**Hand-over after the data hall visit: plug-in power drops for overhead busway**

The customer runs track busway above its racks and adds or moves racks weekly. They need a tap-off box with a breaker and a drop cord: one 120 V, 20 A circuit per box, ending in a NEMA L5-20R connector. We expect 3,000 a year.

**The busway (fixed)**
- The aluminium housing has a slot 56 mm wide underneath, between lips 5 mm thick. Inside there is 128 mm of height above the underside.
- A polarising rib stands on the front lip, 38 mm from the slot's middle.
- The bars we need are on the front wall: ground 29 mm, neutral 54 mm and phase 96 mm above the underside. Their sprung channels open 35 mm from the slot's middle and take a nominal 3 mm blade, its tip 46 to 49 mm from the middle. Wiping one in takes up to 50 N.
- From 20 mm above the underside, bars and insulators leave 70 mm clear between them.

**What they want**
- One electrician fits or removes a box from a ladder with the busway live, using one ordinary spanner. Mass 3 kg at most.
- Ground makes first and breaks last. A box offered the wrong way round must not touch a bar.
- The breaker is worked from the aisle with the box closed.
- At most 270 mm of busway per box, including while it is fitted or removed. Once fitted, at most 120 mm across the busway and 225 mm below it, cord excluded.
- The cord takes a 156 N downward pull. The same force along the busway must not shift the box.
- Fault current at the tap is up to 18 kA.
- Dry indoor air up to 40 °C. UL 857 applies.
- Two more circuits may follow, so the enclosure should have room for them.

We cut, form, machine and weld metal, and do our own wiring and electrical test. Regular suppliers cover castings, extrusions, plastics, pressings, springs, finishing and catalogue electrical parts.

## Design

**Getting from a 56 mm slot to bars behind its lips**

The blades must pass a slot that is 28 mm wide on each side of its middle, then end about 47.5 mm from the middle. So they have to move sideways after they are in. One way is a carriage that pushes them out by a lever. It needs a stroke of about 20 mm, three flexible leads at up to 20 A, and a lock. The other way is fixed blades on an insulated paddle that goes up with the blades pointing along the slot and then turns 90 degrees. I take the turn, because nothing in the current path moves.

I could turn the paddle inside a stationary box, but that adds a bearing and a handle and twists the leads. Turning the whole box needs only hands on its sides. Three blades at 50 N, 42.5 mm out, need 6.4 N m. Two hands 160 mm apart, pushing 95 N each, give 15 N m, so I size the drive for that. The price is swept room: 76 mm on one side of the paddle axis and 161 mm on the other, 237 mm of busway in all.

**Order of contact, and the wrong way round**

I stagger the blades sideways by 9, 2.5 and -4 mm for ground, neutral and line. They reach the bars after about 30, 39 and 47 degrees of turn. Before that, a sprung bronze tab on the box top has touched the housing. It is 64 mm wide, so even while the box is crosswise it overlaps both lips by 4 mm when centred, and always at least one.

At the paddle's foot is a cam 55 mm long, which centres the paddle within 0.5 mm in the slot. Two of its corners are rounded so that it can turn. The other two are square and meet the lips about 1.4 degrees past home.

An ear on the rear half reaches 42 mm from the axis, over the rear lip. If the box is offered backwards, the ear meets the rib at 38 mm after about 19 degrees. The nearest blade corner is then 28 mm from the middle, and the bars start at 35 mm.

**Hanging it**

With the paddle alone, only blade friction would stop the box from turning back or sliding. A spring latch would cure the first but not the second. I add a hanger bolt 129 mm from the paddle axis. Its head plate goes through the slot, turns and lies across the lips. A tab on the box swings onto the bolt, and a nut clamps the lips between head plate and tab. The bolt is 1/2-13 UNC with a 19 mm spanner size.

A stud plug-welded into the head plate would hang on its weld, which I estimate at 13 kN. An ordinary spanner can reach the 33 N m that pulls 33/(0.2 × 0.0127) = 13 kN, tears such a weld and lets the box drop. So the bolt comes down through head plate and guide, and its own hexagon head takes the pull. On its 91.5 mm² of thread that is 142 MPa, against a proof stress of 380 for grade 2. A weld round the hexagon only keeps the bolt from turning.

Running the nut up until its split washer is flat takes about 4 N m, so the clamp is 4/(0.2 × 0.0127) = 1.6 kN; I count on 1.5 kN. With friction of 0.15 on two faces that holds 450 N along the busway. A guide plate under the head keeps it square in the slot. It is 3.42 mm thick against 5 mm lips, so it stays 1.58 mm clear of the tab and the lips take the clamp.

The cord leaves 31.5 mm outboard of the paddle. With moments about the bolt, the ear carries (156 × 160.5 + 25 × 108)/129 = 215 N. The same pull along the busway, at the cord grip's end 200 mm down, can make that (156 × 200 + 25 × 108)/129 = 263 N. After draft the ear's root is 37.5 mm wide and 3.2 mm thick, with the load 12 mm out: 263 × 12/(37.5 × 3.2²/6) = 49 MPa. My limit for this glass-filled nylon is 66.

**The paddle and its blades**

The paddle is PA6-GF30 V0, 46 mm square, and its corners sweep 64 mm in the 70 mm available. It splits through its axis into two mouldings without slides. The M32 × 1.5 neck thread is then shared by both halves, and the blades are trapped between them. Walls are 2.5 mm with draft, and tongues along both sides line the halves up. Six screws hold them, three from each side.

Grooves 5 mm deep in the front face add about 10 mm to a surface track that crosses one. A track can still go round by the webs that break the grooves.

Two keys on the neck, 8 and 5 mm wide, carry the turn into the box, and their unequal widths allow one position only. At 15 N m each sees about 400 N. A keyed plate under the roof adds bearing length and keeps the turn off the locknut.

The blades are 10 × 3.04 mm copper, stamped, bevelled at the tip and silver plated. At 20 A the body carries 20/30.4 = 0.66 A/mm². Their leads are crimped, then soldered, and a web in the neck pinches the insulation.

**The enclosure**

A moulded or cast shell would need a large tool and, if moulded, a separate earth path. At 3,000 a year I fold the box from 1.52 mm galvanised steel, punched on a turret, with spot-welded corner laps. Tapped collars are drawn inward, so mating sheets lie flat.

The breaker stands upright on the right, which leaves the left side for the leads, the wire nut and the ground lug. It sits on a folded bracket that is tapped for three poles at 19.05 mm. Two spring-steel feet hold it down.

The cover is laser cut, because the 1.1 mm slits round its two twist-outs are narrower than the sheet is thick. It has two side flanges and is powder coated, with bare spots under toothed washers for earth. Two knockouts in the box floor wait for further cords.

The mounting tab is 3.04 mm S355, because it bridges the slot under the full clamp. It is laser cut, bent once and zinc plated. The hanger's head plate and guide are laser-cut S235. They are welded to each other and to the plain bolt's head first, and all three are plated afterwards.

I buy the 22 kA breaker, cord grip, cord, connector, ground stud and lug, wire nut, neck locknut, rivets, screws, washers, and the hanger's bolt and nut.

**Putting it together**

1. Press the ground stud into the box, rivet on the mounting tab and lay on the ground tab.
2. Push the wired blades into the front paddle half, close the rear half and drive the six screws.
3. Lower the paddle into the roof. Fit the keyed plate, serrated washer and locknut from inside, then screw the ground tab's strap to the back wall.
4. Fit the cord grip and ground lug. Clamp the breaker to its bracket, pass the bracket through the tall middle part of the front opening, move it 25 mm sideways and 9 mm up, and rivet it.
5. Wire it, close the cover, add the hanger set, and test polarity, ground and insulation.

**Check against the brief**

- 120 V, 20 A, L5-20R: met by the parts chosen. Temperature rise at 40 °C is to be tested; I estimate 6 W of loss.
- Busway fit: missed in the turn. The paddle with its pin is 123 mm high against 128, and the blade tips are at 47.5 mm once home. But on the way the ground blade's leading corner swings out to 49.1 mm, or 49.6 with the play in the slot, against 49. That blade must be made shorter or its corner rounder.
- Live fitting with one spanner: met by the layout, to be tried by electricians.
- Mass: about 2.56 kg, plus some 0.3 kg of cord, against 3. That is close, so it is to be weighed.
- Ground first and last, wrong way blocked: met by geometry, to be tested on real busway.
- Breaker worked from the aisle, box closed: met.
- Busway length: met, 215 mm fitted and 237 mm while turning, against 270.
- Across and below: met, about 109 mm against 120, and about 201 mm against 225.
- 156 N downward: the ear is good by calculation if the clamped tab keeps the box level; the neck, box walls and cord grip are to be tested.
- 156 N along the busway: met by calculation, 450 N, if the split washer is flat.
- 18 kA: the breaker is rated 22 kA; the whole unit is to be tested.
- UL 857: to be tested.
- Two more circuits: the enclosure has room, but the upper foot screw of the right-hand place lies behind the box's front lip and must be driven at a slant. The paddle does not tap the other phases and would need new tooling.

Some weak spots remain. The mounting tab runs at an estimated 196 MPa with the washer flat, close to my limit of 213. At 30 N m the nut pulls 11.8 kN, which can dish the tab and the hanger's head plate. In proportion the tab would see 196 × 11.8/1.6, about 1,450 MPa, and S355 yields at 355. A thicker tab and head plate, or a nut that limits the torque, must be worked out before release. Bolt, head plate and dished tab are to be tested at the hardest pull on an ordinary spanner. The ear clears a 5 mm lip by only about 0.4 mm, so real lips must be measured. The bend reliefs leave small openings at the corners, so this box is for dry rooms only.

design.py (build123d, millimetres) builds the pieces and their assembly, and ends with product, the parts list, where each made piece names the folder of its shop programs. Its other words: bodies: what moves as one, the first standing still; joins: how the copies of a body hold; joints: a tree, each at 0 in the pose drawn; after: joints that move first; holds_by: the pair that keeps a setting, or hand, or load; flexible: thin and springy; stops: copies that meet at the end of a range; cables: drawn only; order: each copy with the way it comes from, and how far; show: about six seconds of the product at work; stands: false if it is held, hung or bolted down; mounted: what a wall, door or bench holds; set: formed after fitting; comes_out: pulls right out; hosted: borne by the machine named in part_of; part_of: the larger machine; carries: the load of its use; yearly: how many are made in a year; spec: the ratings, loads, sizes and flows of such a product; turn: leaves its place by turning; lead: screwed in along its way; tools: tool points with their payload. Part 1 of 2:

FILE: design.py
"""Busway tap-off box, 120 V 20 A, with a one-pole breaker and a drop cord."""

from functools import cache
from math import asin, cos, degrees, radians, sin, sqrt, tan

from build123d import *


# Sheet gauges; a sheet is bent on an inside radius of its thickness, unless another is named
T = 1.52  # 16 gauge: box, cover, bracket, keyed plate
PLATE = 3.04  # 11 gauge: mounting tab, hanger head, blades
SCREW_D, SCREW_L, SCREW_CLEAR, SCREW_WASHER = 4, 8, 4.8, 0.5  # M4 screws; toothed washers lock them and bite into bare metal for earth
TAPPED_H = 1.4  # their tapped collars are drawn inward, so that what they hold lies flat
RIVET_D, RIVET_HOLE, RIVET_HEAD, RIVET_MANDREL = 4.8, 4.9, 10.1, 2.95  # 3/16 in blind rivets
RIVET_CLEAR = 5.3  # under their heads, for the scatter of the bends

# The busway maker's own slot and the thickness of its lips. Its polarising rib stands on the front lip, so far from the slot's middle.
# The box goes up crosswise and turns home clockwise, as seen from below.
SLOT_W, SLOT_LIP, POLARISING_RIB = 56, 5, 38

# Cover and box: x from the middle, y from the cover's face, z from the box's top
WIDTH, HEIGHT = 160, 172
DEPTH = 96
TOP = 450
FLANGE = 8  # the cover's side flanges
BOX_W, SIDE_FRONT = 156, 2  # the side walls stop just short of the cover's bends
LIP, LIP_MIDDLE, LIP_NOTCH = 21, 11, 94  # screw lips, cut back for the bracket and a screwdriver
LAP, LAP_GAP, RELIEF = 15, 0.1, 0.8  # spot-welded corner laps
SCREW_X, SCREW_EDGE = 59, 9
COVER_SCREWS = [(-SCREW_X, -SCREW_EDGE), (SCREW_X, SCREW_EDGE - HEIGHT)]
SLOT_Y = DEPTH / 2  # paddle, hanger and cord lie under the busway's slot
GRIP_X, TRADE_HOLE = -52.5, 22.2  # hole for a 1/2 in conduit fitting
KNOCKOUT_X, KNOCKOUT_H = (0, -GRIP_X), 0.6  # for two more cords
GROUND_X, GROUND_Z, GROUND_D = -25, -115, 5  # M5 clinch stud in the back wall
BOND_Z = -14  # the screw that bonds the ground tab to the back wall

# Breaker window: three poles of 3/4 in, the outer two shut by twist-outs
POLE, BREAKER_X, BREAKER_Z = 19.05, 40, -77
WINDOW_W, WINDOW_H, OPENING_W = 59, 62.5, 19.5
BRIDGE = 3
SLIT = 1.1  # round the twist-outs: the laser's narrowest slot

# Breaker: y from its back, z from its middle
BREAKER_L, BREAKER_D, BREAKER_Y = 103, 64, 66.5
FACE_W, FACE_H, FACE_RISE = 16.5, 61, 3.5
HANDLE_W, HANDLE_H, HANDLE_L, THROW = 9.6, 7, 18, 35
PIVOT_Y, PIVOT_Z = -57, 6.5
TERMINAL_Y, TERMINAL_Z = -30, 45
LEDGE, POCKET = 8, 5  # for its feet

# Breaker bracket and feet
BRACKET_W, BRACKET_L, BRACKET_LIP = 56, 146, 18
BRACKET_RIVETS = [(x, z) for x in (-17, 17) for z in (-64, 64)]
FOOT_T, FOOT_BEND, FOOT_W, FOOT_SCREW, FOOT_HEEL, FOOT_WEB = 0.76, 3.1, 14, 62.5, 6.5, 7.5
FOOT_TIP = FOOT_SCREW - BREAKER_L / 2 + POCKET - 0.5
FOOT_FREE = 5  # degrees: the toe is bent further than it sits, and the screw draws it down on the ledge

# Paddle: from its axis and its seat, which lies level with the busway's underside
PADDLE_X, PADDLE_W, PADDLE_H, BEVEL = -21, 46, 114, 11
WALL, RIB, DRAFT = 2.5, 1.8, 1
STEP_Z, STEP = 19, 0.6  # the bevelled corner is set back at the foot
PIN_D, PIN_H = 11, 9
JOURNAL_D, JOURNAL_H, SEAT_W = 44, SLOT_LIP + 1, 2.5  # turns between the busway's lips
CAM_L, CAM_Z = SLOT_W - 1, 2.5  # in the slot: two round corners centre the paddle as it turns, two square ones stop it at home
EAR_REACH, EAR_LEAD, EAR_TRAIL = POLARISING_RIB + 4, SLOT_W / 2 - 1, 11  # hangs the box on the rear lip; the wrong way round, it strikes the polarising rib before a blade meets a bar
EAR_Z, EAR_T, EAR_RAMP = SLOT_LIP + 0.1, 3.7, 1.2
NECK_D, NECK_PITCH, NECK_PLAY, NECK_BORE, NECK_L = 32, 1.5, 0.15, 25, 12  # moulded thread M32 x 1.5 - 6g, ISO 965
NECK_MIDDLE = NECK_D - 0.65 * NECK_PITCH  # its basic pitch diameter
NECK_NUT, NECK_NUT_H, NECK_WASHER = 36, 4, 1.2  # a crowfoot wrench turns it behind the box's lip, beside the leads
FRONT_KEY, REAR_KEY, KEY_R, KEY_H, KEY_PLAY = 8, 5, 21.5, 3, 0.2  # unequal keys: the paddle fits its box one way only
BOSS_X, BOSS_Z, BOSS_D, BORE_D, SEAT_Y = 15.5, (12, 54, 108), 7, 7.6, 10
PADDLE_SCREW, PADDLE_SCREW_L, PILOT_D, PILOT_L, PASS_D = 3.5, 22, 2.8, 15, 3.9  # three more screws enter from the rear
PAD_W, PAD_H, PAD_RISE = 17, 10, 0.8
GROOVE_W, GROOVE_D, GROOVE_END, GROOVE_WEB = 3, 5, 19, 2
SHORT_WEB_X, LONG_WEB_X = -11, 4.5
BLADE_PLACES = [(-4, 96), (2.5, 54), (9, 29)]  # line, neutral, ground, which leads in the turn; the busway's other phases aren't tapped
SHORT_GROOVES, LONG_GROOVES = (38, 45.5, 65, 86), (70.5, 80.5)
POST_T, POST_H, POST_PITCH, POST_GRIP, POST_LEAD = 2.4, 11, 11, 3.5, 1.2  # two forked posts hold each blade's tail
TONGUE_H, TONGUE_PLAY = 2, 0.05  # line up the halves and lap their seams
LEAD_LANES, LEAD_CLAMP = (-7, 0, 7), 3  # a web in the neck pinches the leads' insulation

# Blades: distances from the paddle's axis
BLADE_W, BLADE_TIP, BLADE_LAND, BLADE_BEVEL, BLADE_R, BLADE_PLAY = 10, 47.5, 1.5, 8, 1.6, 0.15
SHOULDER_W, SHOULDER_Y, TAIL_Y = 14, 15, 3
CRIMP_D, CRIMP_BORE = 7.5, 2.1  # the tail's two wings, crimped shut on the lead's strands and then soldered

# Ground tab and keyed plate
SPRING_T, SPRING_R, SPRING_REACH, SPRING_BEND, SPRING_ANGLE = 0.46, 100, 46, 32, 10
SPRING_W, SPRING_BACK, SPRING_CORNER = 64, 24, 4  # wider than the slot, so that ground makes first
STRAP_W, STRAP_L, STRAP_BEND = 30, 23, 1  # runs under the rear lip and down the back wall to its screw
KEYED_PLATE = 52
KEYED_PLATE_Z = -SPRING_T - 2 * T
NECK_NUT_Z = KEYED_PLATE_Z - NECK_WASHER

# Mounting tab and hanger bolt
BOLT_X, TAB_END, TAB_W, TAB_R = 108, 135, 78, 2
TAB_BEND = 6  # the tightest bend that S355 bears
TAB_LEG, TAB_RIVET_Z, TAB_RIVET_Y = 35, -23, (-26, 0, 26)
TAB_SLOT, TAB_SLOT_TAPER = 13.5, 6  # opens to the rear, so that the tab swings onto the stud
TAB_SLOT_ANGLE = 90 + degrees(asin(TAB_W / 2 / (BOLT_X - PADDLE_X))) / 2  # the chord of the stud's arc about the paddle
HEAD_W, HEAD_L = 54, 72
GUIDE_W, GUIDE_L, GUIDE_T = 44, SLOT_W - 1, 3.42  # well thinner than the lips, so that head and tab clamp them
STUD_D, STUD_PITCH, STUD_L, STUD_THREAD, STUD_CHAMFER = 12.7, 25.4 / 13, 44.45, 31.75, 1.3  # the bolt's shank, 1/2-13 UNC x 1 3/4 in, hangs out of the slot as a stud
BOLT_HEAD, BOLT_HEAD_H, STUD_HOLE = 19.05, 7.9, 13.5  # its hexagon lies on the hanger head and takes the pull
WASHER_T, LOCK_T, NUT_H = 2.4, 3.2, 11.1
SLACK_TURNS = 3  # the lock washer's spring takes up half of it

# Cord grip, wiring and connector
GRIP_D, GRIP_COLLAR, GRIP_L, GRIP_THREAD, GRIP_PITCH, GRIP_ENTRY = 26, 4.5, 28, 21.3, 25.4 / 14, 10  # 1/2-14 NPT
CORD_D, LEAD_D = 11, 3.3  # 12/3 SJO and 12 AWG
LUG_T, TOOTHED_T, LUG_WIRE = 2, 0.6, (0, 14, 7)
CONNECTOR_D, CONNECTOR_L = 54, 99  # NEMA L5-20R
COIL_R, COIL_DROP, COIL_TURNS = 65, 95, 2

UP = (Align.CENTER, Align.CENTER, Align.MIN)
DOWN = (Align.CENTER, Align.CENTER, Align.MAX)


def folded(plane, corners, t, radius=None):
    """The section of a sheet whose middle runs through these corners."""
    with BuildSketch() as section:
        with BuildLine():
            FilletPolyline(*corners, radius=(radius or t) + t / 2)
        trace(line_width=t)
    return plane * section.sketch


def keyed_hole():
    with BuildSketch() as hole:
        Circle(NECK_D / 2 + KEY_PLAY)
        Rectangle(FRONT_KEY + 2 * KEY_PLAY, KEY_R + KEY_PLAY, align=(Align.CENTER, Align.MAX))
        Rectangle(REAR_KEY + 2 * KEY_PLAY, KEY_R + KEY_PLAY, align=(Align.CENTER, Align.MIN))
    return hole.sketch


def make_box():
    side, end, lap = (BOX_W - T) / 2, T / 2, (BOX_W - 3 * T) / 2 - LAP_GAP
    front, back, corner = 1.5 * T, DEPTH - T / 2, 2 * T + RELIEF
    with BuildPart() as box:
        # back with side walls; back with end walls and lips; corner laps
        extrude(folded(Plane.XY.offset(-HEIGHT / 2), [(-side, SIDE_FRONT), (-side, back), (side, back), (side, SIDE_FRONT)], T), HEIGHT / 2 - corner, both=True)
        ends = [(front, -LIP), (front, -end), (back, -end), (back, end - HEIGHT), (front, end - HEIGHT), (front, LIP - HEIGHT)]
        extrude(folded(Plane.YZ, ends, T), lap + T / 2 - corner, both=True)
        with Locations((0, front, -HEIGHT / 2)):
            Box(LIP_NOTCH, T, HEIGHT - 2 * LIP_MIDDLE, mode=Mode.SUBTRACT)
        for wall, edge in ((-end, -LAP), (end - HEIGHT, LAP - HEIGHT)):
            extrude(folded(Plane.XZ.offset(-(DEPTH + T) / 2), [(-lap, edge), (-lap, wall), (lap, wall), (lap, edge)], T), (DEPTH - T) / 2 - corner, both=True)
        with BuildSketch():
            with Locations((PADDLE_X, SLOT_Y)):
                add(keyed_hole())
        extrude(amount=-T, mode=Mode.SUBTRACT)
        with Locations((GRIP_X, SLOT_Y, -HEIGHT)):
            Cylinder(TRADE_HOLE / 2, T, align=UP, mode=Mode.SUBTRACT)
        with Locations(*[(x, SLOT_Y, -HEIGHT) for x in KNOCKOUT_X]):
            Cylinder(TRADE_HOLE / 2, T + KNOCKOUT_H, align=UP)
            Cylinder(TRADE_HOLE / 2, KNOCKOUT_H, align=UP, mode=Mode.SUBTRACT)
        with Locations(*[Location((x, T, z), (-90, 0, 0)) for x, z in COVER_SCREWS], Location((PADDLE_X, DEPTH, BOND_Z), (90, 0, 0))):
            Cylinder((SCREW_D + T) / 2, T + TAPPED_H, align=UP)
            Cylinder(SCREW_D / 2, T + TAPPED_H, align=UP, mode=Mode.SUBTRACT)
        with BuildSketch(Plane.XZ.offset(-DEPTH)):
            with Locations(*[(BREAKER_X + x, BREAKER_Z + z) for x, z in BRACKET_RIVETS]):
                Circle(RIVET_CLEAR / 2)
            with Locations((GROUND_X, GROUND_Z)):
                Circle(GROUND_D / 2)
        extrude(amount=T, mode=Mode.SUBTRACT)
        with BuildSketch(Plane.YZ.offset(BOX_W / 2)):
            with Locations(*[(SLOT_Y + y, TAB_RIVET_Z) for y in TAB_RIVET_Y]):
                Circle(RIVET_HOLE / 2)
        extrude(amount=-T, mode=Mode.SUBTRACT)
    return box.part


def cover_holes():
    with BuildSketch() as holes:
        with Locations((BREAKER_X, BREAKER_Z)):
            Rectangle(WINDOW_W, WINDOW_H)
            Rectangle(WINDOW_W - 2 * SLIT, WINDOW_H - 2 * SLIT, mode=Mode.SUBTRACT)
            with GridLocations(2 * POLE, 0, 2, 1):  # each twist-out turns on two bridges in line
                Rectangle(BRIDGE, WINDOW_H, mode=Mode.SUBTRACT)
            Rectangle(OPENING_W, WINDOW_H)
        with Locations(*COVER_SCREWS):
            Circle(SCREW_CLEAR / 2)
    return holes.sketch


def make_cover():
    side = (WIDTH - T) / 2
    with BuildPart() as cover:
        extrude(folded(Plane.XY.offset(-HEIGHT / 2), [(-side, FLANGE), (-side, T / 2), (side, T / 2), (side, FLANGE)], T), HEIGHT / 2, both=True)
        with BuildSketch(Plane.XZ):
            add(cover_holes())
        extrude(amount=-T, mode=Mode.SUBTRACT)
    return cover.part


def make_breaker_bracket():
    """Origin: the middle of the face that the breaker sits on."""
    leg, tip, back = (BRACKET_L - T) / 2, BRACKET_L / 2 - BRACKET_LIP, DEPTH - BREAKER_Y - 1.5 * T
    with BuildPart() as bracket:
        extrude(folded(Plane.YZ, [(back, tip), (back, leg), (T / 2, leg), (T / 2, -leg), (back, -leg), (back, -tip)], T), BRACKET_W / 2, both=True)
        with Locations(Rot(-90, 0, 0)):
            with GridLocations(POLE, 2 * FOOT_SCREW, 3, 2):  # for the feet of all three poles
                Cylinder((SCREW_D + T) / 2, T + TAPPED_H, align=UP)
                Cylinder(SCREW_D / 2, T + TAPPED_H, align=UP, mode=Mode.SUBTRACT)
            with Locations(*[(x, z, back) for x, z in BRACKET_RIVETS]):
                Cylinder(RIVET_HOLE / 2, T, mode=Mode.SUBTRACT)
    return bracket.part


def make_breaker_foot():
    """Origin: under the screw. The toe reaches along +y and presses on the breaker's ledge."""
    sole, toe = FOOT_T / 2, LEDGE + FOOT_T / 2
    with BuildPart() as foot:
        extrude(folded(Plane.YZ, [(-FOOT_HEEL, sole), (FOOT_WEB, sole), (FOOT_WEB, toe), (FOOT_TIP, toe)], FOOT_T, FOOT_BEND), FOOT_W / 2, both=True)
        Hole(SCREW_CLEAR / 2)
    return foot.part


def bevel_plane(inset):
    """The paddle's bevelled corner; the normal points out of the paddle."""
    reach = (PADDLE_W - BEVEL) / 2 - inset / sqrt(2)
    return Plane((-reach, -reach, 0), x_dir=(1, -1, 0), z_dir=(-1, -1, 0))


def paddle_body(inset, profile):
    """Half the paddle's outside or, set in by the wall, its room: the bevelled block, and the round parts from their profile."""
    with BuildPart() as body:
        with BuildSketch(Plane.XZ):
            with Locations((0, (JOURNAL_H + PADDLE_H) / 2)):
                Rectangle(PADDLE_W - 2 * inset, PADDLE_H - JOURNAL_H - 2 * inset)
        extrude(amount=PADDLE_W / 2 - inset, taper=DRAFT)
        split(bisect_by=bevel_plane(inset), keep=Keep.BOTTOM)
        fillet([e for e in body.edges() if e.center().Y < -1], 0.8)
        with BuildSketch(Plane.XZ):
            Polygon(*profile, align=None)
        revolve(axis=-Axis.Z, revolution_arc=180)
    return body.part


@cache
def paddle_outside():
    neck, seat, journal, pin, top = (NECK_D - NECK_PLAY) / 2, NECK_D / 2 + SEAT_W, JOURNAL_D / 2, PIN_D / 2, PADDLE_H + PIN_H
    return paddle_body(0, [(0, -NECK_L), (neck - 1, -NECK_L), (neck, 1 - NECK_L), (neck, 0), (seat, 0), (journal, 0.4), (journal, 2 * JOURNAL_H), (pin, 2 * JOURNAL_H), (pin, top - 1.2), (pin - 1, top - 0.3), (0, top)])


@cache
def paddle_room():
    bore, journal, pin, top = NECK_BORE / 2, JOURNAL_D / 2 - WALL, PIN_D / 2 - WALL, PADDLE_H + PIN_H - WALL
    body = paddle_body(WALL, [(0, -NECK_L), (bore, -NECK_L), (bore, WALL - 0.3), (journal, WALL + 0.3), (journal, 2 * JOURNAL_H), (pin, 2 * JOURNAL_H), (pin, top - 0.5), (0, top)])
    with BuildPart() as room:
        add(Pos(0, 0, CAM_Z - JOURNAL_H) * body)  # it runs on down into the cam
        with Locations((0, 0, CAM_Z + WALL)):
            Cylinder(CAM_L / 2 - WALL, JOURNAL_H, align=UP, mode=Mode.INTERSECT)
        add(body)
    return room.part


def paddle_screw_holes():
    """Wells and clearance holes on one side, pilot holes on the other."""
    with BuildPart() as holes:
        with Locations(*[Location((BOSS_X, -SEAT_Y, z), (90, 0, 0)) for z in BOSS_Z]):
            Cone(BORE_D / 2 - 0.2, BORE_D / 2 + 0.3, EAR_REACH - SEAT_Y, align=UP)
            Cone(PASS_D / 2 - 0.1, PASS_D / 2, SEAT_Y, align=DOWN)
        with Locations(*[Location((-BOSS_X, 0, z), (90, 0, 0)) for z in BOSS_Z]):
            Cone(PILOT_D / 2 + 0.05, PILOT_D / 2 - 0.1, PILOT_L, align=UP)
    return holes.part


def paddle_tongues(play):
    """Along the inner half of both side walls, from the parting toward -y; with play, their grooves."""
    with BuildPart() as tongues:
        with BuildSketch(Plane.XZ):
            with Locations((0, (JOURNAL_H + PADDLE_H) / 2)):
                with GridLocations(PADDLE_W - 1.5 * WALL - 2 * play, 0, 2, 1):
                    Rectangle(WALL / 2 + 4 * play, PADDLE_H - JOURNAL_H - WALL + 2 * play)
        extrude(amount=TONGUE_H + 4 * play, taper=3 * DRAFT)
    return tongues.part


def turning_outline(width, length):
    """Two opposite corners are rounded about the middle: it turns a quarter in the busway and no further."""
    with BuildSketch() as outline:
        Circle(length / 2)
        Rectangle(length / 2, length / 2, align=Align.MIN)
        Rectangle(length / 2, length / 2, align=Align.MAX)
        Rectangle(width, 2 * length, mode=Mode.INTERSECT)
        fillet(outline.vertices().filter_by(lambda v: abs(v.X) > 1), 1.5)
    return outline.sketch


def paddle_ledge(corners, plan, draft):
    """A ledge on the paddle's foot, from its section at the parting and its plan."""
    with BuildPart() as ledge:
        with BuildSketch(Plane.XZ):
            Polygon(*corners, align=None)
        extrude(amount=EAR_REACH + 1, taper=draft)
        extrude(plan, PADDLE_H, both=True, mode=Mode.INTERSECT)
        add(paddle_room(), mode=Mode.SUBTRACT)
    return ledge.part


def thread_groove(middle, root, mouth, turns):
    """A 60 degree groove of the neck's thread, from +x on. It is half a pitch wide at the pitch diameter, middle; root and mouth count outward from there."""
    side = [(middle / 2 + out, NECK_PITCH / 4 + way * abs(out) * tan(radians(30))) for out, way in ((root, -1), (mouth, 1))]
    with BuildPart() as groove:
        with BuildSketch(Plane.XZ):
            Polygon(*[(r, -z) for r, z in side], *reversed(side), align=None)
        sweep(path=Helix(NECK_PITCH, turns * NECK_PITCH, NECK_D / 2), is_frenet=True)
    return groove.part


def paddle_half(key, phase):
    """What the halves share; each lies at -y of the parting. phase: of its share of the thread, in turns."""
    half, inner = PADDLE_W / 2, PADDLE_W / 2 - WALL
    groove = Rot(0, 0, 170) * thread_groove(NECK_MIDDLE - NECK_PLAY, -0.4, 0.55, 200 / 360)
    with BuildPart() as paddle:
        add(paddle_outside())
        for turn in range(7):
            add(Pos(0, 0, NECK_NUT_Z + (phase - turn - 10 / 360) * NECK_PITCH) * groove, mode=Mode.SUBTRACT)
        with BuildSketch(Plane.XZ):
            with Locations((0, -KEY_H)):
                Rectangle(key, KEY_H + 1, align=(Align.CENTER, Align.MIN))
        extrude(amount=KEY_R)
        add(paddle_room(), mode=Mode.SUBTRACT)
        with BuildPart(mode=Mode.PRIVATE) as inside:
            with BuildSketch(Plane.XZ):  # the web that clamps the leads
                Rectangle(NECK_BORE + 1, WALL)
            extrude(amount=NECK_BORE / 2 + 0.5, taper=-DRAFT)
            with Locations(*[(x, 0) for x in LEAD_LANES]):
                Hole(LEAD_CLAMP / 2)
            with BuildSketch(Plane.XZ):  # screw bosses: the top ones are tied to the roof, the others to the side walls
                for x in (-BOSS_X, BOSS_X):
                    with Locations(*[(x, z) for z in BOSS_Z]):
                        Circle(BOSS_D / 2)
                    with Locations(*[(x / BOSS_X * inner, z) for z in BOSS_Z[:-1]]):
                        Rectangle(BOSS_D - WALL, RIB)
                    with Locations((x, PADDLE_H - WALL)):
                        Rectangle(BOSS_D - WALL, WALL)
            extrude(amount=inner + 1, taper=-0.6 * DRAFT)
            with BuildSketch(Plane.XZ.offset(SEAT_Y - WALL)):  # round the screw wells
                with Locations(*[(BOSS_X, z) for z in BOSS_Z]):
                    SlotCenterPoint((BOSS_X / 2, 0), (0, 0), BORE_D + 2 * RIB)
            extrude(amount=half - SEAT_Y + 1, taper=-DRAFT)
            add(paddle_outside(), mode=Mode.INTERSECT)
        add(inside.part)
        with BuildSketch(bevel_plane(STEP)):
            Rectangle(2 * BEVEL, 2 * STEP_Z)
        extrude(amount=2 * STEP, mode=Mode.SUBTRACT)
        add(paddle_ledge([(-half, CAM_Z), (half, CAM_Z), (half, JOURNAL_H + 1), (-half, JOURNAL_H + 1)], turning_outline(PADDLE_W, CAM_L), DRAFT))
    return paddle.part

def make_paddle_front():
    half = PADDLE_W / 2
    with BuildPart() as paddle:
        with BuildSketch(Plane.XZ.offset(half - GROOVE_D - RIB)):  # the wall follows the grooves
            with Locations(*[(0, z) for z in SHORT_GROOVES + LONG_GROOVES]):
                Rectangle(PADDLE_W, GROOVE_W + 2 * RIB)
        extrude(amount=GROOVE_D, taper=-DRAFT)
        with BuildSketch(Plane.XZ.offset(SHOULDER_Y)):  # sleeves that the blades' shoulders bear on
            with Locations(*BLADE_PLACES):
                Rectangle(PAD_W, PLATE + 2 * RIB)
        extrude(amount=half - WALL - SHOULDER_Y + 1, taper=-DRAFT)
        add(paddle_outside(), mode=Mode.INTERSECT)
        add(paddle_half(FRONT_KEY, 0))
        add(Rot(0, 0, 180) * paddle_tongues(0))
        with BuildSketch(Plane.XZ.offset(half - 1)):
            with Locations(*BLADE_PLACES):
                Rectangle(PAD_W, PAD_H)
        extrude(amount=1 + PAD_RISE, taper=DRAFT)
        with BuildSketch(Plane.XZ.offset(half - GROOVE_D)):  # creepage grooves
            for heights, end, web in ((SHORT_GROOVES, GROOVE_END, SHORT_WEB_X), (LONG_GROOVES, half + 1, LONG_WEB_X)):
                with Locations(*[(end, z) for z in heights]):
                    Rectangle(end + half, GROOVE_W, align=(Align.MAX, Align.CENTER))
                with Locations(*[(web, z) for z in heights]):
                    Rectangle(GROOVE_WEB, GROOVE_W, mode=Mode.SUBTRACT)
        extrude(amount=GROOVE_D, taper=-DRAFT, mode=Mode.SUBTRACT)
        with BuildSketch(Plane.XZ.offset(SHOULDER_Y)):
            with Locations(*BLADE_PLACES):
                Rectangle(BLADE_W + 2 * BLADE_PLAY, PLATE + 2 * BLADE_PLAY)
        extrude(amount=half + PAD_RISE - SHOULDER_Y, taper=-0.6 * DRAFT, mode=Mode.SUBTRACT)
        add(paddle_screw_holes(), mode=Mode.SUBTRACT)
    return paddle.part

def make_paddle_rear():
    root, tip, gap = PADDLE_W / 2 - WALL + 0.5, TAIL_Y + POST_GRIP, PLATE / 2 + BLADE_PLAY
    fork = [(TAIL_Y - 2 * BLADE_PLAY, gap), (tip - 1.5 * POST_LEAD, gap), (tip, gap + POST_LEAD)]
    ear = [(-EAR_TRAIL, EAR_Z), (EAR_LEAD - 4 * EAR_RAMP, EAR_Z), (EAR_LEAD, EAR_Z + EAR_RAMP), (EAR_LEAD, EAR_Z + EAR_T), (-EAR_TRAIL, EAR_Z + EAR_T)]  # its ramp draws the box up
    with BuildSketch() as plan:
        RectangleRounded(2 * EAR_LEAD, 2 * EAR_REACH, 2)
    with BuildPart() as paddle:
        add(paddle_ledge(ear, plan.sketch, 0.6 * DRAFT))
        with BuildPart() as posts:
            with BuildSketch(Plane.XZ.offset(root)):
                with Locations(*[(-x, z) for x, z in BLADE_PLACES]):
                    with GridLocations(POST_PITCH, 0, 2, 1):
                        Rectangle(POST_T, POST_H)
            extrude(amount=-root - tip, taper=0.6 * DRAFT)
            with BuildSketch(Plane.YZ):
                with Locations(*[(0, z) for x, z in BLADE_PLACES]):
                    Polygon(*[(y, -z) for y, z in fork], *reversed(fork), align=None)
            extrude(amount=PADDLE_W, both=True, mode=Mode.SUBTRACT)
            split(bisect_by=bevel_plane(WALL / 2), keep=Keep.BOTTOM)
        add(paddle_half(REAR_KEY, 0.5))
        add(paddle_tongues(TONGUE_PLAY), mode=Mode.SUBTRACT)
        add(paddle_screw_holes(), mode=Mode.SUBTRACT)
    return paddle.part


def blade_outline(*wing):
    """Corners with their radii, and those of an open wing; the origin is on the paddle's axis."""
    right = [(BLADE_W / 2, -BLADE_TIP, BLADE_R), (BLADE_W / 2, -SHOULDER_Y, 0), (SHOULDER_W / 2, -SHOULDER_Y, BLADE_R), (SHOULDER_W / 2, -TAIL_Y, BLADE_R), *wing]
    return right + [(-x, y, r) for x, y, r in reversed(right)]


def blade_plate(corners):
    run = (PLATE - BLADE_LAND) / 2 / tan(radians(BLADE_BEVEL))
    with BuildPart() as blade:
        with BuildSketch() as outline:
            Polygon(*[(x, y) for x, y, r in corners], align=None)
            for x, y, r in corners:
                if r:
                    fillet(outline.vertices().sort_by_distance((x, y))[0], r)
        extrude(amount=PLATE / 2, both=True)
        with BuildSketch(Plane.YZ):  # lead-in for the busbar's channel
            Polygon((-BLADE_TIP, BLADE_LAND / 2), (run - BLADE_TIP, PLATE / 2), (-BLADE_TIP, PLATE / 2), align=None)
            mirror(about=Plane.XZ)
        extrude(amount=BLADE_W, both=True, mode=Mode.SUBTRACT)
    return blade.part


def make_blade():
    with BuildPart() as blade:
        add(blade_plate(blade_outline()))
        with BuildSketch():  # the wings as crimped, and their seam
            Circle(CRIMP_D / 2)
            Rectangle(CRIMP_D, TAIL_Y, align=(Align.CENTER, Align.MAX))
            Circle(CRIMP_BORE / 2, mode=Mode.SUBTRACT)
            Rectangle(0.1, CRIMP_D, align=(Align.CENTER, Align.MIN), mode=Mode.SUBTRACT)
        extrude(amount=PLATE / 2, both=True)
    return blade.part


def ground_tab_flat():
    with BuildSketch() as flat:
        with Locations((0, SPRING_BACK)):
            Rectangle(SPRING_W, 2 * SPRING_REACH, align=(Align.CENTER, Align.MAX))
        Circle(SPRING_REACH, mode=Mode.INTERSECT)
        fillet(flat.vertices().filter_by(lambda v: abs(abs(v.X) - SPRING_W / 2) < 0.1), SPRING_CORNER)
        add(keyed_hole(), mode=Mode.SUBTRACT)
    return flat.sketch


def make_ground_tab():
    """Its tongue is rolled up on a wide curve, and springs back after the busway's underside has pressed it flat."""
    a, mid = radians(SPRING_ANGLE), SPRING_T / 2
    strap = DEPTH - SLOT_Y + mid
    with BuildPart() as tab:
        extrude(folded(Plane.YZ, [(SPRING_BACK, mid), (-SPRING_BEND, mid), (-SPRING_BEND - SPRING_REACH * cos(a), mid + SPRING_REACH * sin(a))], SPRING_T, SPRING_R), SPRING_W, both=True)
        extrude(ground_tab_flat(), SPRING_REACH, mode=Mode.INTERSECT)
        extrude(folded(Plane.YZ, [(SPRING_BACK, mid), (strap, mid), (strap, -STRAP_L)], SPRING_T, STRAP_BEND), STRAP_W / 2, both=True)
        fillet(tab.edges().filter_by(Axis.Y).group_by(Axis.Z)[0], SPRING_CORNER)
        with Locations(Location((0, strap, BOND_Z), (90, 0, 0))):
            Cylinder(SCREW_CLEAR / 2, SPRING_T, mode=Mode.SUBTRACT)
    return tab.part


def make_keyed_plate():
    """It stiffens the roof and keeps the quarter turn away from the neck nut."""
    with BuildPart() as plate:
        with BuildSketch():
            RectangleRounded(KEYED_PLATE, KEYED_PLATE, 3)
            add(keyed_hole(), mode=Mode.SUBTRACT)
        extrude(amount=T)
    return plate.part


def tab_slot():
    """Tapered, to gather the stud; its round end meets the stud when the box is home."""
    with BuildSketch() as slot:
        with Locations(Pos(0, (TAB_SLOT - STUD_D) / 2 - 0.05) * Rot(0, 0, TAB_SLOT_ANGLE)):
            Circle(TAB_SLOT / 2)
            Trapezoid(TAB_SLOT + 2 * TAB_W * tan(radians(TAB_SLOT_TAPER)), TAB_W, 90 - TAB_SLOT_TAPER, rotation=90, align=(Align.CENTER, Align.MAX))
    return slot.sketch


def make_mounting_tab():
    """Origin: on the bolt's axis, in the face that meets the busway."""
    leg = BOX_W / 2 - BOLT_X + PLATE / 2
    with BuildPart() as tab:
        extrude(folded(Plane.XZ, [(leg, -TAB_LEG), (leg, -PLATE / 2), (TAB_END - BOLT_X, -PLATE / 2)], PLATE, TAB_BEND), TAB_W / 2, both=True)
        fillet(tab.edges().filter_by(Axis.Z).group_by(Axis.X)[-1] + tab.edges().filter_by(Axis.X).group_by(Axis.Z)[0], TAB_R)
        extrude(tab_slot(), -PLATE, mode=Mode.SUBTRACT)
        with Locations(*[Location((leg, y, TAB_RIVET_Z - SPRING_T), (0, 90, 0)) for y in TAB_RIVET_Y]):
            Cylinder(RIVET_CLEAR / 2, PLATE, mode=Mode.SUBTRACT)
    return tab.part


def turning_plate(width, length, thickness):
    with BuildPart() as plate:
        extrude(turning_outline(width, length), thickness)
        Hole(STUD_HOLE / 2)
    return plate.part


def make_hanger_head():
    return turning_plate(HEAD_W, HEAD_L, PLATE)


def make_hanger_guide():
    return turning_plate(GUIDE_W, GUIDE_L, GUIDE_T)


# Bought parts: washers lie flat and without teeth, and the grip's bush is as it sits on the cord
def make_hanger_bolt():
    """Origin: under its head."""
    with BuildPart() as bolt:
        with BuildSketch():
            RegularPolygon(BOLT_HEAD / 2, 6, major_radius=False)
        extrude(amount=BOLT_HEAD_H)
        Cylinder(STUD_D / 2, STUD_L, align=DOWN)
        chamfer(bolt.edges().sort_by(Axis.Z)[0], STUD_CHAMFER)
    return bolt.part


def make_washer(outer, inner, thickness):
    with BuildPart() as washer:
        Cylinder(outer / 2, thickness, align=UP)
        Hole(inner / 2)
    return washer.part


def make_lock_washer():
    with BuildPart() as washer:
        add(make_washer(22.1, 13, LOCK_T))
        with Locations(Location((9, 0, LOCK_T / 2), (30, 0, 0))):
            Box(10, 0.6, 4 * LOCK_T, mode=Mode.SUBTRACT)
    return washer.part


def make_nut(flats, height, thread):
    with BuildPart() as nut:
        Cylinder(0.58 * flats, height, align=UP)
        chamfer(nut.edges().filter_by(GeomType.CIRCLE), min(0.075 * flats, height / 5))
        with BuildSketch():
            RegularPolygon(flats / 2, 6, major_radius=False)
        extrude(amount=height, mode=Mode.INTERSECT)
        Hole(thread / 2)
    return nut.part


def make_neck_nut():
    """Thread 6H. Its bearing face lies on z = 0; tightened, it has its play under the neck's tooth."""
    groove = thread_groove(NECK_MIDDLE + NECK_PLAY / 2, 0.48, -0.45, 1)
    with BuildPart() as nut:
        add(Pos(0, 0, -NECK_NUT_H) * make_nut(NECK_NUT, NECK_NUT_H, NECK_D - NECK_PITCH))
        for turn in range(4):
            add(Pos(0, 0, -turn * NECK_PITCH - NECK_PLAY / 3) * groove, mode=Mode.SUBTRACT)
    return nut.part


def make_screw(d, length, head, height, point):
    """Pan head with a cross recess."""
    with BuildPart() as screw:
        Cylinder(head / 2, height, align=UP)
        fillet(screw.edges().sort_by(Axis.Z)[-1], 0.55 * height)
        Cylinder(d / 2, length, align=DOWN)
        chamfer(screw.edges().sort_by(Axis.Z)[0], point)
        with BuildSketch(Plane.XY.offset(height)):
            Rectangle(1.1 * d, 0.3 * d)
            Rectangle(0.3 * d, 1.1 * d)
        extrude(amount=-0.6 * height, taper=10, mode=Mode.SUBTRACT)
    return screw.part


def make_rivet(grip):
    """Blind rivet as set, head up."""
    r, bore = RIVET_D / 2, RIVET_MANDREL / 2
    with BuildPart() as rivet:
        with BuildSketch(Plane.XZ):
            with BuildLine():
                Polyline((RIVET_HEAD / 2, 0.7), (RIVET_HEAD / 2, 0), (r, 0), (r, -grip))
                Spline((r, -grip), (3.5, -grip - 0.4 * RIVET_D), (0.54 * RIVET_D, -grip - RIVET_D), tangents=((1, 0), (-0.2, -1)))
                Polyline((0.54 * RIVET_D, -grip - RIVET_D), (bore, -grip - RIVET_D), (bore, 2))
                ThreePointArc((bore, 2), (0.32 * RIVET_HEAD, 1.6), (RIVET_HEAD / 2, 0.7))
            make_face()
        revolve(axis=Axis.Z)
    return rivet.part


def make_ground_stud():
    with BuildPart() as stud:
        Cylinder(GROUND_D / 2, 12, align=UP)
        chamfer(stud.edges().sort_by(Axis.Z)[-1], 0.6)
    return stud.part


def make_ground_lug():
    with BuildPart() as lug:
        with BuildSketch():
            with Locations((0, 7)):
                RectangleRounded(12, 26, 2)
        extrude(amount=LUG_T)
        Hole(GROUND_D / 2 + 0.15)
        with Locations(LUG_WIRE):
            Box(12, 10, 13)
            Cylinder(3.6, 12, rotation=(0, 90, 0), mode=Mode.SUBTRACT)
            with Locations((0, 0, 6)):  # its clamp screw
                Cylinder(3.2, 4, align=UP)
            with Locations((0, 0, 10)):
                Box(1, 7, 3, mode=Mode.SUBTRACT)
    return lug.part


def make_wire_nut():
    with BuildPart() as cap:
        Cone(4, 6.5, 24, align=DOWN)
        with PolarLocations(6, 2):
            Box(5, 1.5, 12, align=DOWN)
        Cone(2.5, 5.2, 18, align=DOWN, mode=Mode.SUBTRACT)
    return cap.part


def make_breaker_case():
    """Origin: the middle of its back."""
    face = BREAKER_D + FACE_RISE
    with BuildPart() as case:
        with BuildSketch(Plane.YZ):
            Rectangle(BREAKER_D - 16, BREAKER_L, align=(Align.MAX, Align.CENTER))
            Rectangle(BREAKER_D, BREAKER_L - 28, align=(Align.MAX, Align.CENTER))
        extrude(amount=POLE / 2, both=True)
        with BuildSketch(Plane.XZ.offset(BREAKER_D)):
            RectangleRounded(FACE_W, FACE_H, 2.5)
        extrude(amount=FACE_RISE)
        with Locations((0, -face, PIVOT_Z)):  # handle slot
            Box(HANDLE_W + 0.6, 2 * HANDLE_L, 2 * 9.2, mode=Mode.SUBTRACT)
        with Locations((0, -face, -8.5)):  # trip indicator
            Box(7, 1.6, 3.6, mode=Mode.SUBTRACT)
        for end in (-1, 1):
            with Locations((0, -LEDGE - 1.5, end * BREAKER_L / 2)):  # pocket for a foot
                Box(FOOT_W + 0.4, 3, 2 * POCKET, mode=Mode.SUBTRACT)
            with Locations((0, TERMINAL_Y, end * TERMINAL_Z)):  # terminal, with ways for the wire and the screwdriver
                add(make_breaker_terminal(), mode=Mode.SUBTRACT)
                Cylinder(3, 2 * (BREAKER_L / 2 - TERMINAL_Z), mode=Mode.SUBTRACT)
                Cylinder(3.5, BREAKER_D / 2, rotation=(90, 0, 0), align=UP, mode=Mode.SUBTRACT)
    return case.part


def make_breaker_terminal():
    with BuildPart() as terminal:
        Box(10, 12, 8)
        Cylinder(3, 12, rotation=(90, 0, 0), align=UP)
        Cylinder(2.5, 8, mode=Mode.SUBTRACT)
        with Locations((0, -12, 0)):
            Box(6, 3, 1, mode=Mode.SUBTRACT)
    return terminal.part


def make_breaker_handle():
    """Origin: its pivot."""
    with BuildPart() as handle:
        Box(HANDLE_W, HANDLE_L, HANDLE_H, align=(Align.CENTER, Align.MAX, Align.CENTER))
        fillet(handle.faces().sort_by(Axis.Y)[0].edges(), 0.8)
        Cylinder(7, HANDLE_W, rotation=(0, 90, 0))
    return handle.part


def make_grip_body():
    """Cord grip with its fluted nut; it seats on z = 0 and the cord leaves downward."""
    with BuildPart() as grip:
        with Locations((0, 0, -GRIP_COLLAR - 0.5)):
            Cylinder(GRIP_D / 2, GRIP_L - GRIP_COLLAR - 0.5, align=DOWN)
            fillet(grip.edges().sort_by(Axis.Z)[0], 5)
            with PolarLocations(GRIP_D / 2, 12):
                Cylinder(0.8, 16, align=DOWN, mode=Mode.SUBTRACT)
        Cylinder(GRIP_D / 2, GRIP_COLLAR, align=DOWN)
        Cylinder(GRIP_THREAD / 2, 2 * GRIP_ENTRY)
        Hole(CORD_D / 2 + 1)
        add(make_grip_bush(), mode=Mode.SUBTRACT)
    return grip.part


def make_grip_bush():
    with BuildPart() as bush:
        with Locations((0, 0, -GRIP_ENTRY - 1)):
            Cone(7.5, 9, 14, align=DOWN)
        Hole(CORD_D / 2)
    return bush.part


def make_connector():
    """NEMA L5-20R: the cord enters at z = 0, the face with its three curved slots is on top."""
    r = CONNECTOR_D / 2
    with BuildPart() as connector:
        with BuildSketch(Plane.XZ):
            Polygon((0, 0), (r - 11, 0), (r - 9, 20), (r, 34), (r, CONNECTOR_L - 14), (r - 3, CONNECTOR_L - 12), (r - 3, CONNECTOR_L), (0, CONNECTOR_L), align=None)
        revolve(axis=Axis.Z)
        Cylinder(CORD_D / 2, 30, align=UP, mode=Mode.SUBTRACT)
        with BuildSketch(Plane.XY.offset(CONNECTOR_L)):
            for start, span in ((60, 60), (190, 45), (300, 55)):
                with BuildLine(mode=Mode.PRIVATE):
                    arc = CenterArc((0, 0), 11, start, span)
                SlotArc(arc, 2.4)
        extrude(amount=-22, mode=Mode.SUBTRACT)
    return connector.part


# Places
PADDLE = Pos(PADDLE_X, SLOT_Y, TOP + SPRING_T)
TURNED = Rot(0, 0, 180)
BOLT = Pos(BOLT_X, SLOT_Y, TOP + SPRING_T)
HANGER = BOLT * Pos(0, 0, SLOT_LIP - GUIDE_T)  # its head lies on the lips, and its guide stays clear of the tab
BREAKER = Pos(BREAKER_X, BREAKER_Y, TOP + BREAKER_Z)
GRIP = Pos(GRIP_X, SLOT_Y, TOP - HEIGHT)
FORWARD = Rot(90, 0, 0)  # turns +z toward the cover
GROUND = Pos(GROUND_X, DEPTH, TOP + GROUND_Z) * FORWARD
LUG = GROUND * Pos(0, 0, T + TOOTHED_T)
FEET = [BREAKER * FORWARD * Rot(0, 0, a) * Pos(0, -FOOT_SCREW) for a in (0, 180)]
BOND = Pos(PADDLE_X, DEPTH + SPRING_T, TOP + BOND_Z) * Rot(-90, 0, 0)
SEATS = [Pos(x, 0, TOP + z) * FORWARD for x, z in COVER_SCREWS] + [place * Pos(0, 0, FOOT_T) for place in FEET] + [BOND]
BLADES = [PADDLE * Pos(x, 0, z) for x, z in BLADE_PLACES]
TERMINALS = [BREAKER * Pos(0, TERMINAL_Y, end * TERMINAL_Z) for end in (1, -1)]
WIRE_NUT = Pos(-50, 30, TOP - 85)
CONNECTOR = Pos(GRIP_X, SLOT_Y, CONNECTOR_L) * Rot(180, 0, 0)

if __name__ == "__main__":
    blade, foot, terminal = make_blade(), make_breaker_foot(), make_breaker_terminal()
    screw, paddle_screw = Pos(0, 0, SCREW_WASHER) * make_screw(SCREW_D, SCREW_L, 8, 3.1, 0.45), make_screw(PADDLE_SCREW, PADDLE_SCREW_L, 6.6, 2.9, 1.3)
    tab_rivet, bracket_rivet = make_rivet(PLATE + T), make_rivet(2 * T)
    screw_washer, toothed_washer = make_washer(8, 4.3, SCREW_WASHER), make_washer(10, 5.3, TOOTHED_T)

    assembly = Compound(children=[
        Pos(0, 0, TOP) * make_box(),  # Box-1
        Pos(0, 0, TOP) * make_cover(),  # Cover-1
        *[place * screw_washer for place in SEATS],  # Screw washer
        *[place * screw for place in SEATS[:2]],  # Cover screw
        PADDLE * make_paddle_front(),  # Paddle front-1
        PADDLE * TURNED * make_paddle_rear(),  # Paddle rear-1
        *[place * blade for place in BLADES],  # Blade
        *[PADDLE * side * Pos(BOSS_X, -SEAT_Y, z) * FORWARD * paddle_screw for side in (Rot(0, 0, 0), TURNED) for z in BOSS_Z],  # Paddle screw
        PADDLE * Pos(0, 0, -SPRING_T) * make_ground_tab(),  # Ground tab-1
        BOND * screw,  # Bond screw-1
        PADDLE * Pos(0, 0, KEYED_PLATE_Z) * make_keyed_plate(),  # Keyed plate-1
        PADDLE * Pos(0, 0, NECK_NUT_Z) * make_washer(42, NECK_D + 0.5, NECK_WASHER),  # Neck washer-1
        PADDLE * Pos(0, 0, NECK_NUT_Z) * make_neck_nut(),  # Neck nut-1
        BOLT * make_mounting_tab(),  # Mounting tab-1
        *[Pos(BOX_W / 2 + PLATE, SLOT_Y + y, TOP + TAB_RIVET_Z) * Rot(0, 90, 0) * tab_rivet for y in TAB_RIVET_Y],  # Tab rivet
        HANGER * Pos(0, 0, GUIDE_T) * make_hanger_head(),  # Hanger head-1
        HANGER * make_hanger_guide(),  # Hanger guide-1
        HANGER * Pos(0, 0, GUIDE_T + PLATE) * make_hanger_bolt(),  # Hanger bolt-1
        BOLT * Pos(0, 0, -PLATE - WASHER_T) * make_washer(27, 13.5, WASHER_T),  # Flat washer-1
        BOLT * Pos(0, 0, -PLATE - WASHER_T - LOCK_T) * make_lock_washer(),  # Lock washer-1
        BOLT * Pos(0, 0, -PLATE - WASHER_T - LOCK_T - NUT_H) * Rot(0, 0, 22) * make_nut(19.05, NUT_H, STUD_D),  # Hanger nut-1
        BREAKER * make_breaker_bracket(),  # Breaker bracket-1
        *[Pos(BREAKER_X + x, DEPTH, TOP + BREAKER_Z + z) * Rot(-90, 0, 0) * bracket_rivet for x, z in BRACKET_RIVETS],  # Bracket rivet
        BREAKER * make_breaker_case(),  # Breaker case-1
        BREAKER * Pos(0, PIVOT_Y, PIVOT_Z) * Rot(THROW / 2, 0, 0) * make_breaker_handle(),  # Breaker handle-1
        *[place * terminal for place in TERMINALS],  # Breaker terminal
        *[place * foot for place in FEET],  # Breaker foot
        *[place * screw for place in SEATS[2:4]],  # Foot screw
        GROUND * make_ground_stud(),  # Ground stud-1
        *[place * toothed_washer for place in (GROUND * Pos(0, 0, T), LUG * Pos(0, 0, LUG_T))],  # Toothed washer
        LUG * make_ground_lug(),  # Ground lug-1
        LUG * Pos(0, 0, LUG_T + TOOTHED_T) * make_nut(8, 4.7, GROUND_D),  # Ground nut-1
        WIRE_NUT * make_wire_nut(),  # Wire nut-1
        GRIP * make_grip_body(),  # Cord grip-1
        GRIP * make_grip_bush(),  # Cord grip bush-1
        GRIP * Pos(0, 0, T) * make_nut(27, 4, GRIP_THREAD),  # Cord grip locknut-1
        CONNECTOR * make_connector(),  # Connector-1
    ])


def point(place, x=0, y=0, z=0):
    return list((place * Pos(x, y, z)).position)


def cable(d, colour, *stations, end=()):
    return {"d": d, "finish": f"{colour} plastic", "through": [["box", at, way] for at, way in stations] + [["connector", at, way] for at, way in end]}


def lead(number, colour, *stations):
    """From a blade's crimp, down its lane in the paddle, through the clamp and out of the neck."""
    lane = [(point(PADDLE, LEAD_LANES[number], 0, z), SINK) for z in (BLADE_PLACES[number][1] - 15, -NECK_L - 3)]
    return cable(LEAD_D, colour, (point(BLADES[number], z=-PLATE / 2), SINK), *lane, *stations)


def thread(male, d, pitch, z0, z1):
    return [{"male": male, "d": d, "pitch": pitch, "from": [0, 0, z0], "to": [0, 0, z1]}]


def copies(name, count):
    return [f"{name}-{n + 1}" for n in range(count)]


SINK, RISE, LEFT, RIGHT, FRONT, REAR = [0, 0, -1], [0, 0, 1], [-1, 0, 0], [1, 0, 0], [0, -1, 0], [0, 1, 0]
CORD_END = GRIP_ENTRY + 6  # the jacket ends here and the cores part
COIL = [(point(GRIP, COIL_R * (1 - cos(radians(a))), (a / 360 - COIL_TURNS / 2) * (CORD_D + 1), -COIL_DROP - COIL_R * sin(radians(a))), [sin(radians(a)), 0, -cos(radians(a))]) for a in range(0, 360 * COIL_TURNS + 1, 45)]

SLACK, PULL, CORD_GIVE = -360 * SLACK_TURNS, PADDLE_H + PIN_H, 60
BREAKER_NAME = "miniature circuit breaker, 1 pole, 120 V 20 A, 22 kA, 3/4 in wide"
GRIP_NAME = "cord grip (cable gland) 1/2 NPT, cord 9.5 to 12.7 mm"
NECK_THREAD = thread(True, NECK_D, NECK_PITCH, -KEY_H - 1, -NECK_L)

product = {
    "name": "Busway tap-off box with breaker and drop cord",
    "yearly": 3000,
    "pieces": {
        "Box": {"folder": "box", "material": "galvanised steel DX51D", "finish": "zinc steel"},
        "Cover": {"folder": "cover", "material": "steel DC01", "finish": "#b4b4b8 paint"},
        "Paddle front": {"folder": "paddle_front", "material": "PA6-GF30 V0", "finish": "black plastic", "threads": NECK_THREAD},
        "Paddle rear": {"folder": "paddle_rear", "material": "PA6-GF30 V0", "finish": "black plastic", "threads": NECK_THREAD},
        "Blade": {"folder": "blade", "material": "copper", "finish": "silver", "set": True},  # half-hard strip
        "Ground tab": {"folder": "ground_tab", "material": "phosphor bronze", "finish": "tin", "flexible": True},
        "Keyed plate": {"folder": "keyed_plate", "material": "galvanised steel DX51D", "finish": "zinc steel"},
        "Mounting tab": {"folder": "mounting_tab", "material": "structural steel S355", "finish": "zinc steel"},
        "Hanger head": {"folder": "hanger_head", "material": "mild steel S235", "finish": "zinc steel"},
        "Hanger guide": {"folder": "hanger_guide", "material": "mild steel S235", "finish": "zinc steel"},
        "Hanger bolt": {"bought": "hexagon cap screw 1/2-13 UNC x 1 3/4 in, grade 2, plain", "material": "mild steel", "finish": "zinc steel", "grams": 60, "threads": thread(True, STUD_D, STUD_PITCH, STUD_THREAD - STUD_L, -STUD_L)},  # plated once it is welded in
        "Breaker bracket": {"folder": "breaker_bracket", "material": "galvanised steel DX51D", "finish": "zinc steel"},
        "Breaker foot": {"folder": "breaker_foot", "material": "stainless spring steel 301", "finish": "stainless steel"},
        "Cover screw": {"bought": "ISO7045 M4x8", "finish": "zinc steel"},
        "Foot screw": {"bought": "ISO7045 M4x8", "finish": "zinc steel"},
        "Bond screw": {"bought": "ISO7045 M4x8", "finish": "zinc steel"},
        "Screw washer": {"bought": "toothed lock washer M4, DIN 6797 A", "material": "spring steel", "finish": "zinc steel", "grams": 0.1},
        "Paddle screw": {"bought": "TAPPING 3.5x22", "finish": "blackened steel"},
        "Neck washer": {"bought": "serrated lock washer for M32 cable gland, 42 x 1.2", "material": "spring steel", "finish": "zinc steel", "grams": 5},
        "Neck nut": {"bought": "brass gland locknut M32 x 1.5, hexagon 36", "material": "brass", "finish": "nickel", "grams": 12, "threads": thread(False, NECK_D, NECK_PITCH, -NECK_NUT_H, 0)},
        "Tab rivet": {"bought": "steel blind rivet 4.8 x 10, dome, zinc steel, grip 4 to 6", "material": "mild steel", "finish": "zinc steel", "grams": 2.3, "set": True},
        "Bracket rivet": {"bought": "steel blind rivet 4.8 x 8, dome, zinc steel, grip 2 to 4", "material": "mild steel", "finish": "zinc steel", "grams": 2, "set": True},
        "Flat washer": {"bought": "flat washer 1/2 in SAE", "material": "mild steel", "finish": "zinc steel", "grams": 8},
        "Lock washer": {"bought": "spring lock washer 1/2 in", "material": "spring steel", "finish": "zinc steel", "grams": 6},
        "Hanger nut": {"bought": "hexagon nut 1/2-13 UNC", "material": "mild steel", "finish": "zinc steel", "grams": 17, "threads": thread(False, STUD_D, STUD_PITCH, 0, NUT_H)},
        "Breaker case": {"bought": BREAKER_NAME, "material": "bakelite", "finish": "black plastic", "grams": 140},
        "Breaker handle": {"bought": BREAKER_NAME, "material": "bakelite", "finish": "#26221c plastic", "grams": 3},
        "Breaker terminal": {"bought": BREAKER_NAME, "material": "copper", "finish": "tin", "grams": 8},
        "Ground stud": {"bought": "STUD M5x12"},
        "Toothed washer": {"bought": "toothed lock washer M5, DIN 6797 A", "material": "spring steel", "finish": "zinc steel", "grams": 0.3},
        "Ground lug": {"bought": "copper ground terminal lug, 14 to 6 AWG, two wires", "material": "copper", "finish": "copper", "grams": 14},
        "Ground nut": {"bought": "ISO4032 M5"},
        "Wire nut": {"bought": "twist-on wire connector, 600 V, up to 3 x 12 AWG", "material": "PP V0", "finish": "yellow plastic", "grams": 2},
        "Cord grip": {"bought": GRIP_NAME, "material": "aluminium", "finish": "aluminium", "grams": 30, "threads": thread(True, GRIP_THREAD, GRIP_PITCH, 0, GRIP_ENTRY)},
        "Cord grip bush": {"bought": GRIP_NAME, "material": "rubber", "finish": "black rubber", "grams": 2},
        "Cord grip locknut": {"bought": "conduit locknut 1/2 in", "material": "mild steel", "finish": "zinc steel", "grams": 8, "threads": thread(False, GRIP_THREAD, GRIP_PITCH, 0, 4)},
        "Connector": {"bought": "locking cord connector (socket) NEMA L5-20R, 125 V 20 A", "material": "PA6 V0", "finish": "black plastic", "grams": 150},
    },
    "bodies": {
        "hanger": ["Hanger head-1", "Hanger guide-1", "Hanger bolt-1"],  # it stays in the busway
        "box": [
            "Box-1", "Cover-1", *copies("Cover screw", 2), *copies("Screw washer", 5), "Mounting tab-1", *copies("Tab rivet", 3),
            "Paddle front-1", "Paddle rear-1", *copies("Blade", 3), *copies("Paddle screw", 6), "Ground tab-1", "Bond screw-1", "Keyed plate-1", "Neck washer-1", "Neck nut-1",
            "Breaker bracket-1", *copies("Bracket rivet", 4), "Breaker case-1", *copies("Breaker terminal", 2), *copies("Breaker foot", 2), *copies("Foot screw", 2),
            "Ground stud-1", *copies("Toothed washer", 2), "Ground lug-1", "Ground nut-1", "Wire nut-1", "Cord grip-1", "Cord grip bush-1", "Cord grip locknut-1"],
        "handle": ["Breaker handle-1"],
        "connector": ["Connector-1"],
        "nut": ["Hanger nut-1", "Lock washer-1", "Flat washer-1"],  # the washers are loose on the stud and don't turn with the nut
    },
    "joins": [  # also, the box's four laps are spot-welded to its side walls, and each lead is crimped and soldered in its blade
        ["Hanger bolt-1", "Hanger head-1", "weld"],  # a fillet round the hexagon only keeps the bolt from turning; no bead is drawn
        ["Hanger guide-1", "Hanger head-1", "weld"],  # fillets along the two sides that stay clear of the lips
        ["Ground stud-1", "Box-1", "press"],
    ],
    "joints": [
        {"name": "breaker", "type": "hinge", "on": "box", "moves": "handle", "at": point(BREAKER, 0, PIVOT_Y, PIVOT_Z), "axis": LEFT, "range": [0, THROW], "holds_by": ["Breaker handle-1", "Breaker case-1"]},
        # the paddle turns on its cam in the busway's slot, and the tab swings off the stud
        {"name": "hanger", "type": "turn-slide", "on": "hanger", "moves": "box", "at": point(PADDLE), "axis": RISE, "range": {"turn": [-90, 0], "slide": [-PULL, 0]}, "after": {"nut": SLACK, "hanger.turn": -90}, "comes_out": True, "hosted": True, "holds_by": ["Mounting tab-1", "Flat washer-1"]},
        {"name": "nut", "type": "screw", "on": "hanger", "moves": "nut", "at": point(BOLT), "axis": RISE, "pitch": STUD_PITCH, "range": [-360 * STUD_THREAD / STUD_PITCH, 0], "comes_out": True, "holds_by": ["Flat washer-1", "Mounting tab-1"]},
        {"name": "cord", "type": "cord", "on": "box", "moves": "connector", "at": point(GRIP, z=CORD_END), "axis": SINK, "range": [-CORD_GIVE, 0]},  # the cord is clamped and pays out nothing: it only bends
    ],
    "stops": [{"joint": "nut", "at": 0, "between": ["Flat washer-1", "Mounting tab-1"]}, {"joint": "hanger.turn", "at": 0, "between": ["Hanger bolt-1", "Mounting tab-1"]}],
    "cables": [  # leads from the blades: line, neutral, ground; then the cord's three cores, and the cord
        lead(0, "black", (point(PADDLE, -6, -16, -32), FRONT), (point(PADDLE, 18, -30, -42), RIGHT), (point(TERMINALS[0], -24, 0, 6), RISE), (point(TERMINALS[0], -12, 0, 22), RIGHT), (point(TERMINALS[0], z=8), SINK), (point(TERMINALS[0]), SINK)),
        lead(1, "white", (point(PADDLE, -4, -3, -42), SINK), (point(WIRE_NUT, 1.7, 0, 6), SINK), (point(WIRE_NUT, 1.2, 0, -14), SINK)),
        lead(2, "green", (point(LUG, 26, 30, 30), SINK), (point(LUG, 12, *LUG_WIRE[1:]), LEFT), (point(LUG, *LUG_WIRE), LEFT)),
        cable(LEAD_D, "black", (point(GRIP, 2, -1, CORD_END), RISE), (point(GRIP, 24, -6, 34), RIGHT), (point(TERMINALS[1], -16, 0, -26), RIGHT), (point(TERMINALS[1], z=-9), RISE), (point(TERMINALS[1]), RISE)),
        cable(LEAD_D, "white", (point(GRIP, -2, -1, CORD_END), RISE), (point(WIRE_NUT, -18, 0, 6), RISE), (point(WIRE_NUT, -10, 0, 18), RIGHT), (point(WIRE_NUT, -1.7, 0, 6), SINK), (point(WIRE_NUT, -1.2, 0, -14), SINK)),
        cable(LEAD_D, "green", (point(GRIP, 0, 2, CORD_END), RISE), (point(LUG, -12, *LUG_WIRE[1:]), RIGHT), (point(LUG, *LUG_WIRE), RIGHT)),
        cable(CORD_D, "black", (point(GRIP, z=CORD_END), SINK), (point(GRIP, z=-GRIP_L), SINK), *COIL, end=[(point(CONNECTOR), SINK), (point(CONNECTOR, z=30), SINK)]),
    ],
    "order": [
        {"put": ["Box-1"]},
        {"put": ["Ground stud-1"], "from": REAR, "travel": 15},
        {"put": ["Mounting tab-1"], "from": RIGHT, "travel": 20},
        {"put": copies("Tab rivet", 3), "from": RIGHT, "travel": 15},
        {"put": ["Ground tab-1"], "from": RISE, "travel": STRAP_L + 5},
        {"group": "paddle", "steps": [
            {"put": ["Paddle front-1"]},
            {"put": copies("Blade", 3), "from": REAR, "travel": 55},
            {"put": ["Paddle rear-1"], "from": REAR, "travel": 20},
            {"put": copies("Paddle screw", 6)[:3], "from": FRONT, "travel": 35},
            {"put": copies("Paddle screw", 6)[3:], "from": REAR, "travel": 35}]},
        {"put": ["@paddle"], "from": RISE, "travel": 25},
        {"put": ["Keyed plate-1"], "path": [[0, 0, -25], [0, -DEPTH, 0]]},
        {"put": ["Neck washer-1"], "path": [[0, 0, -25], [0, -DEPTH, 0]]},
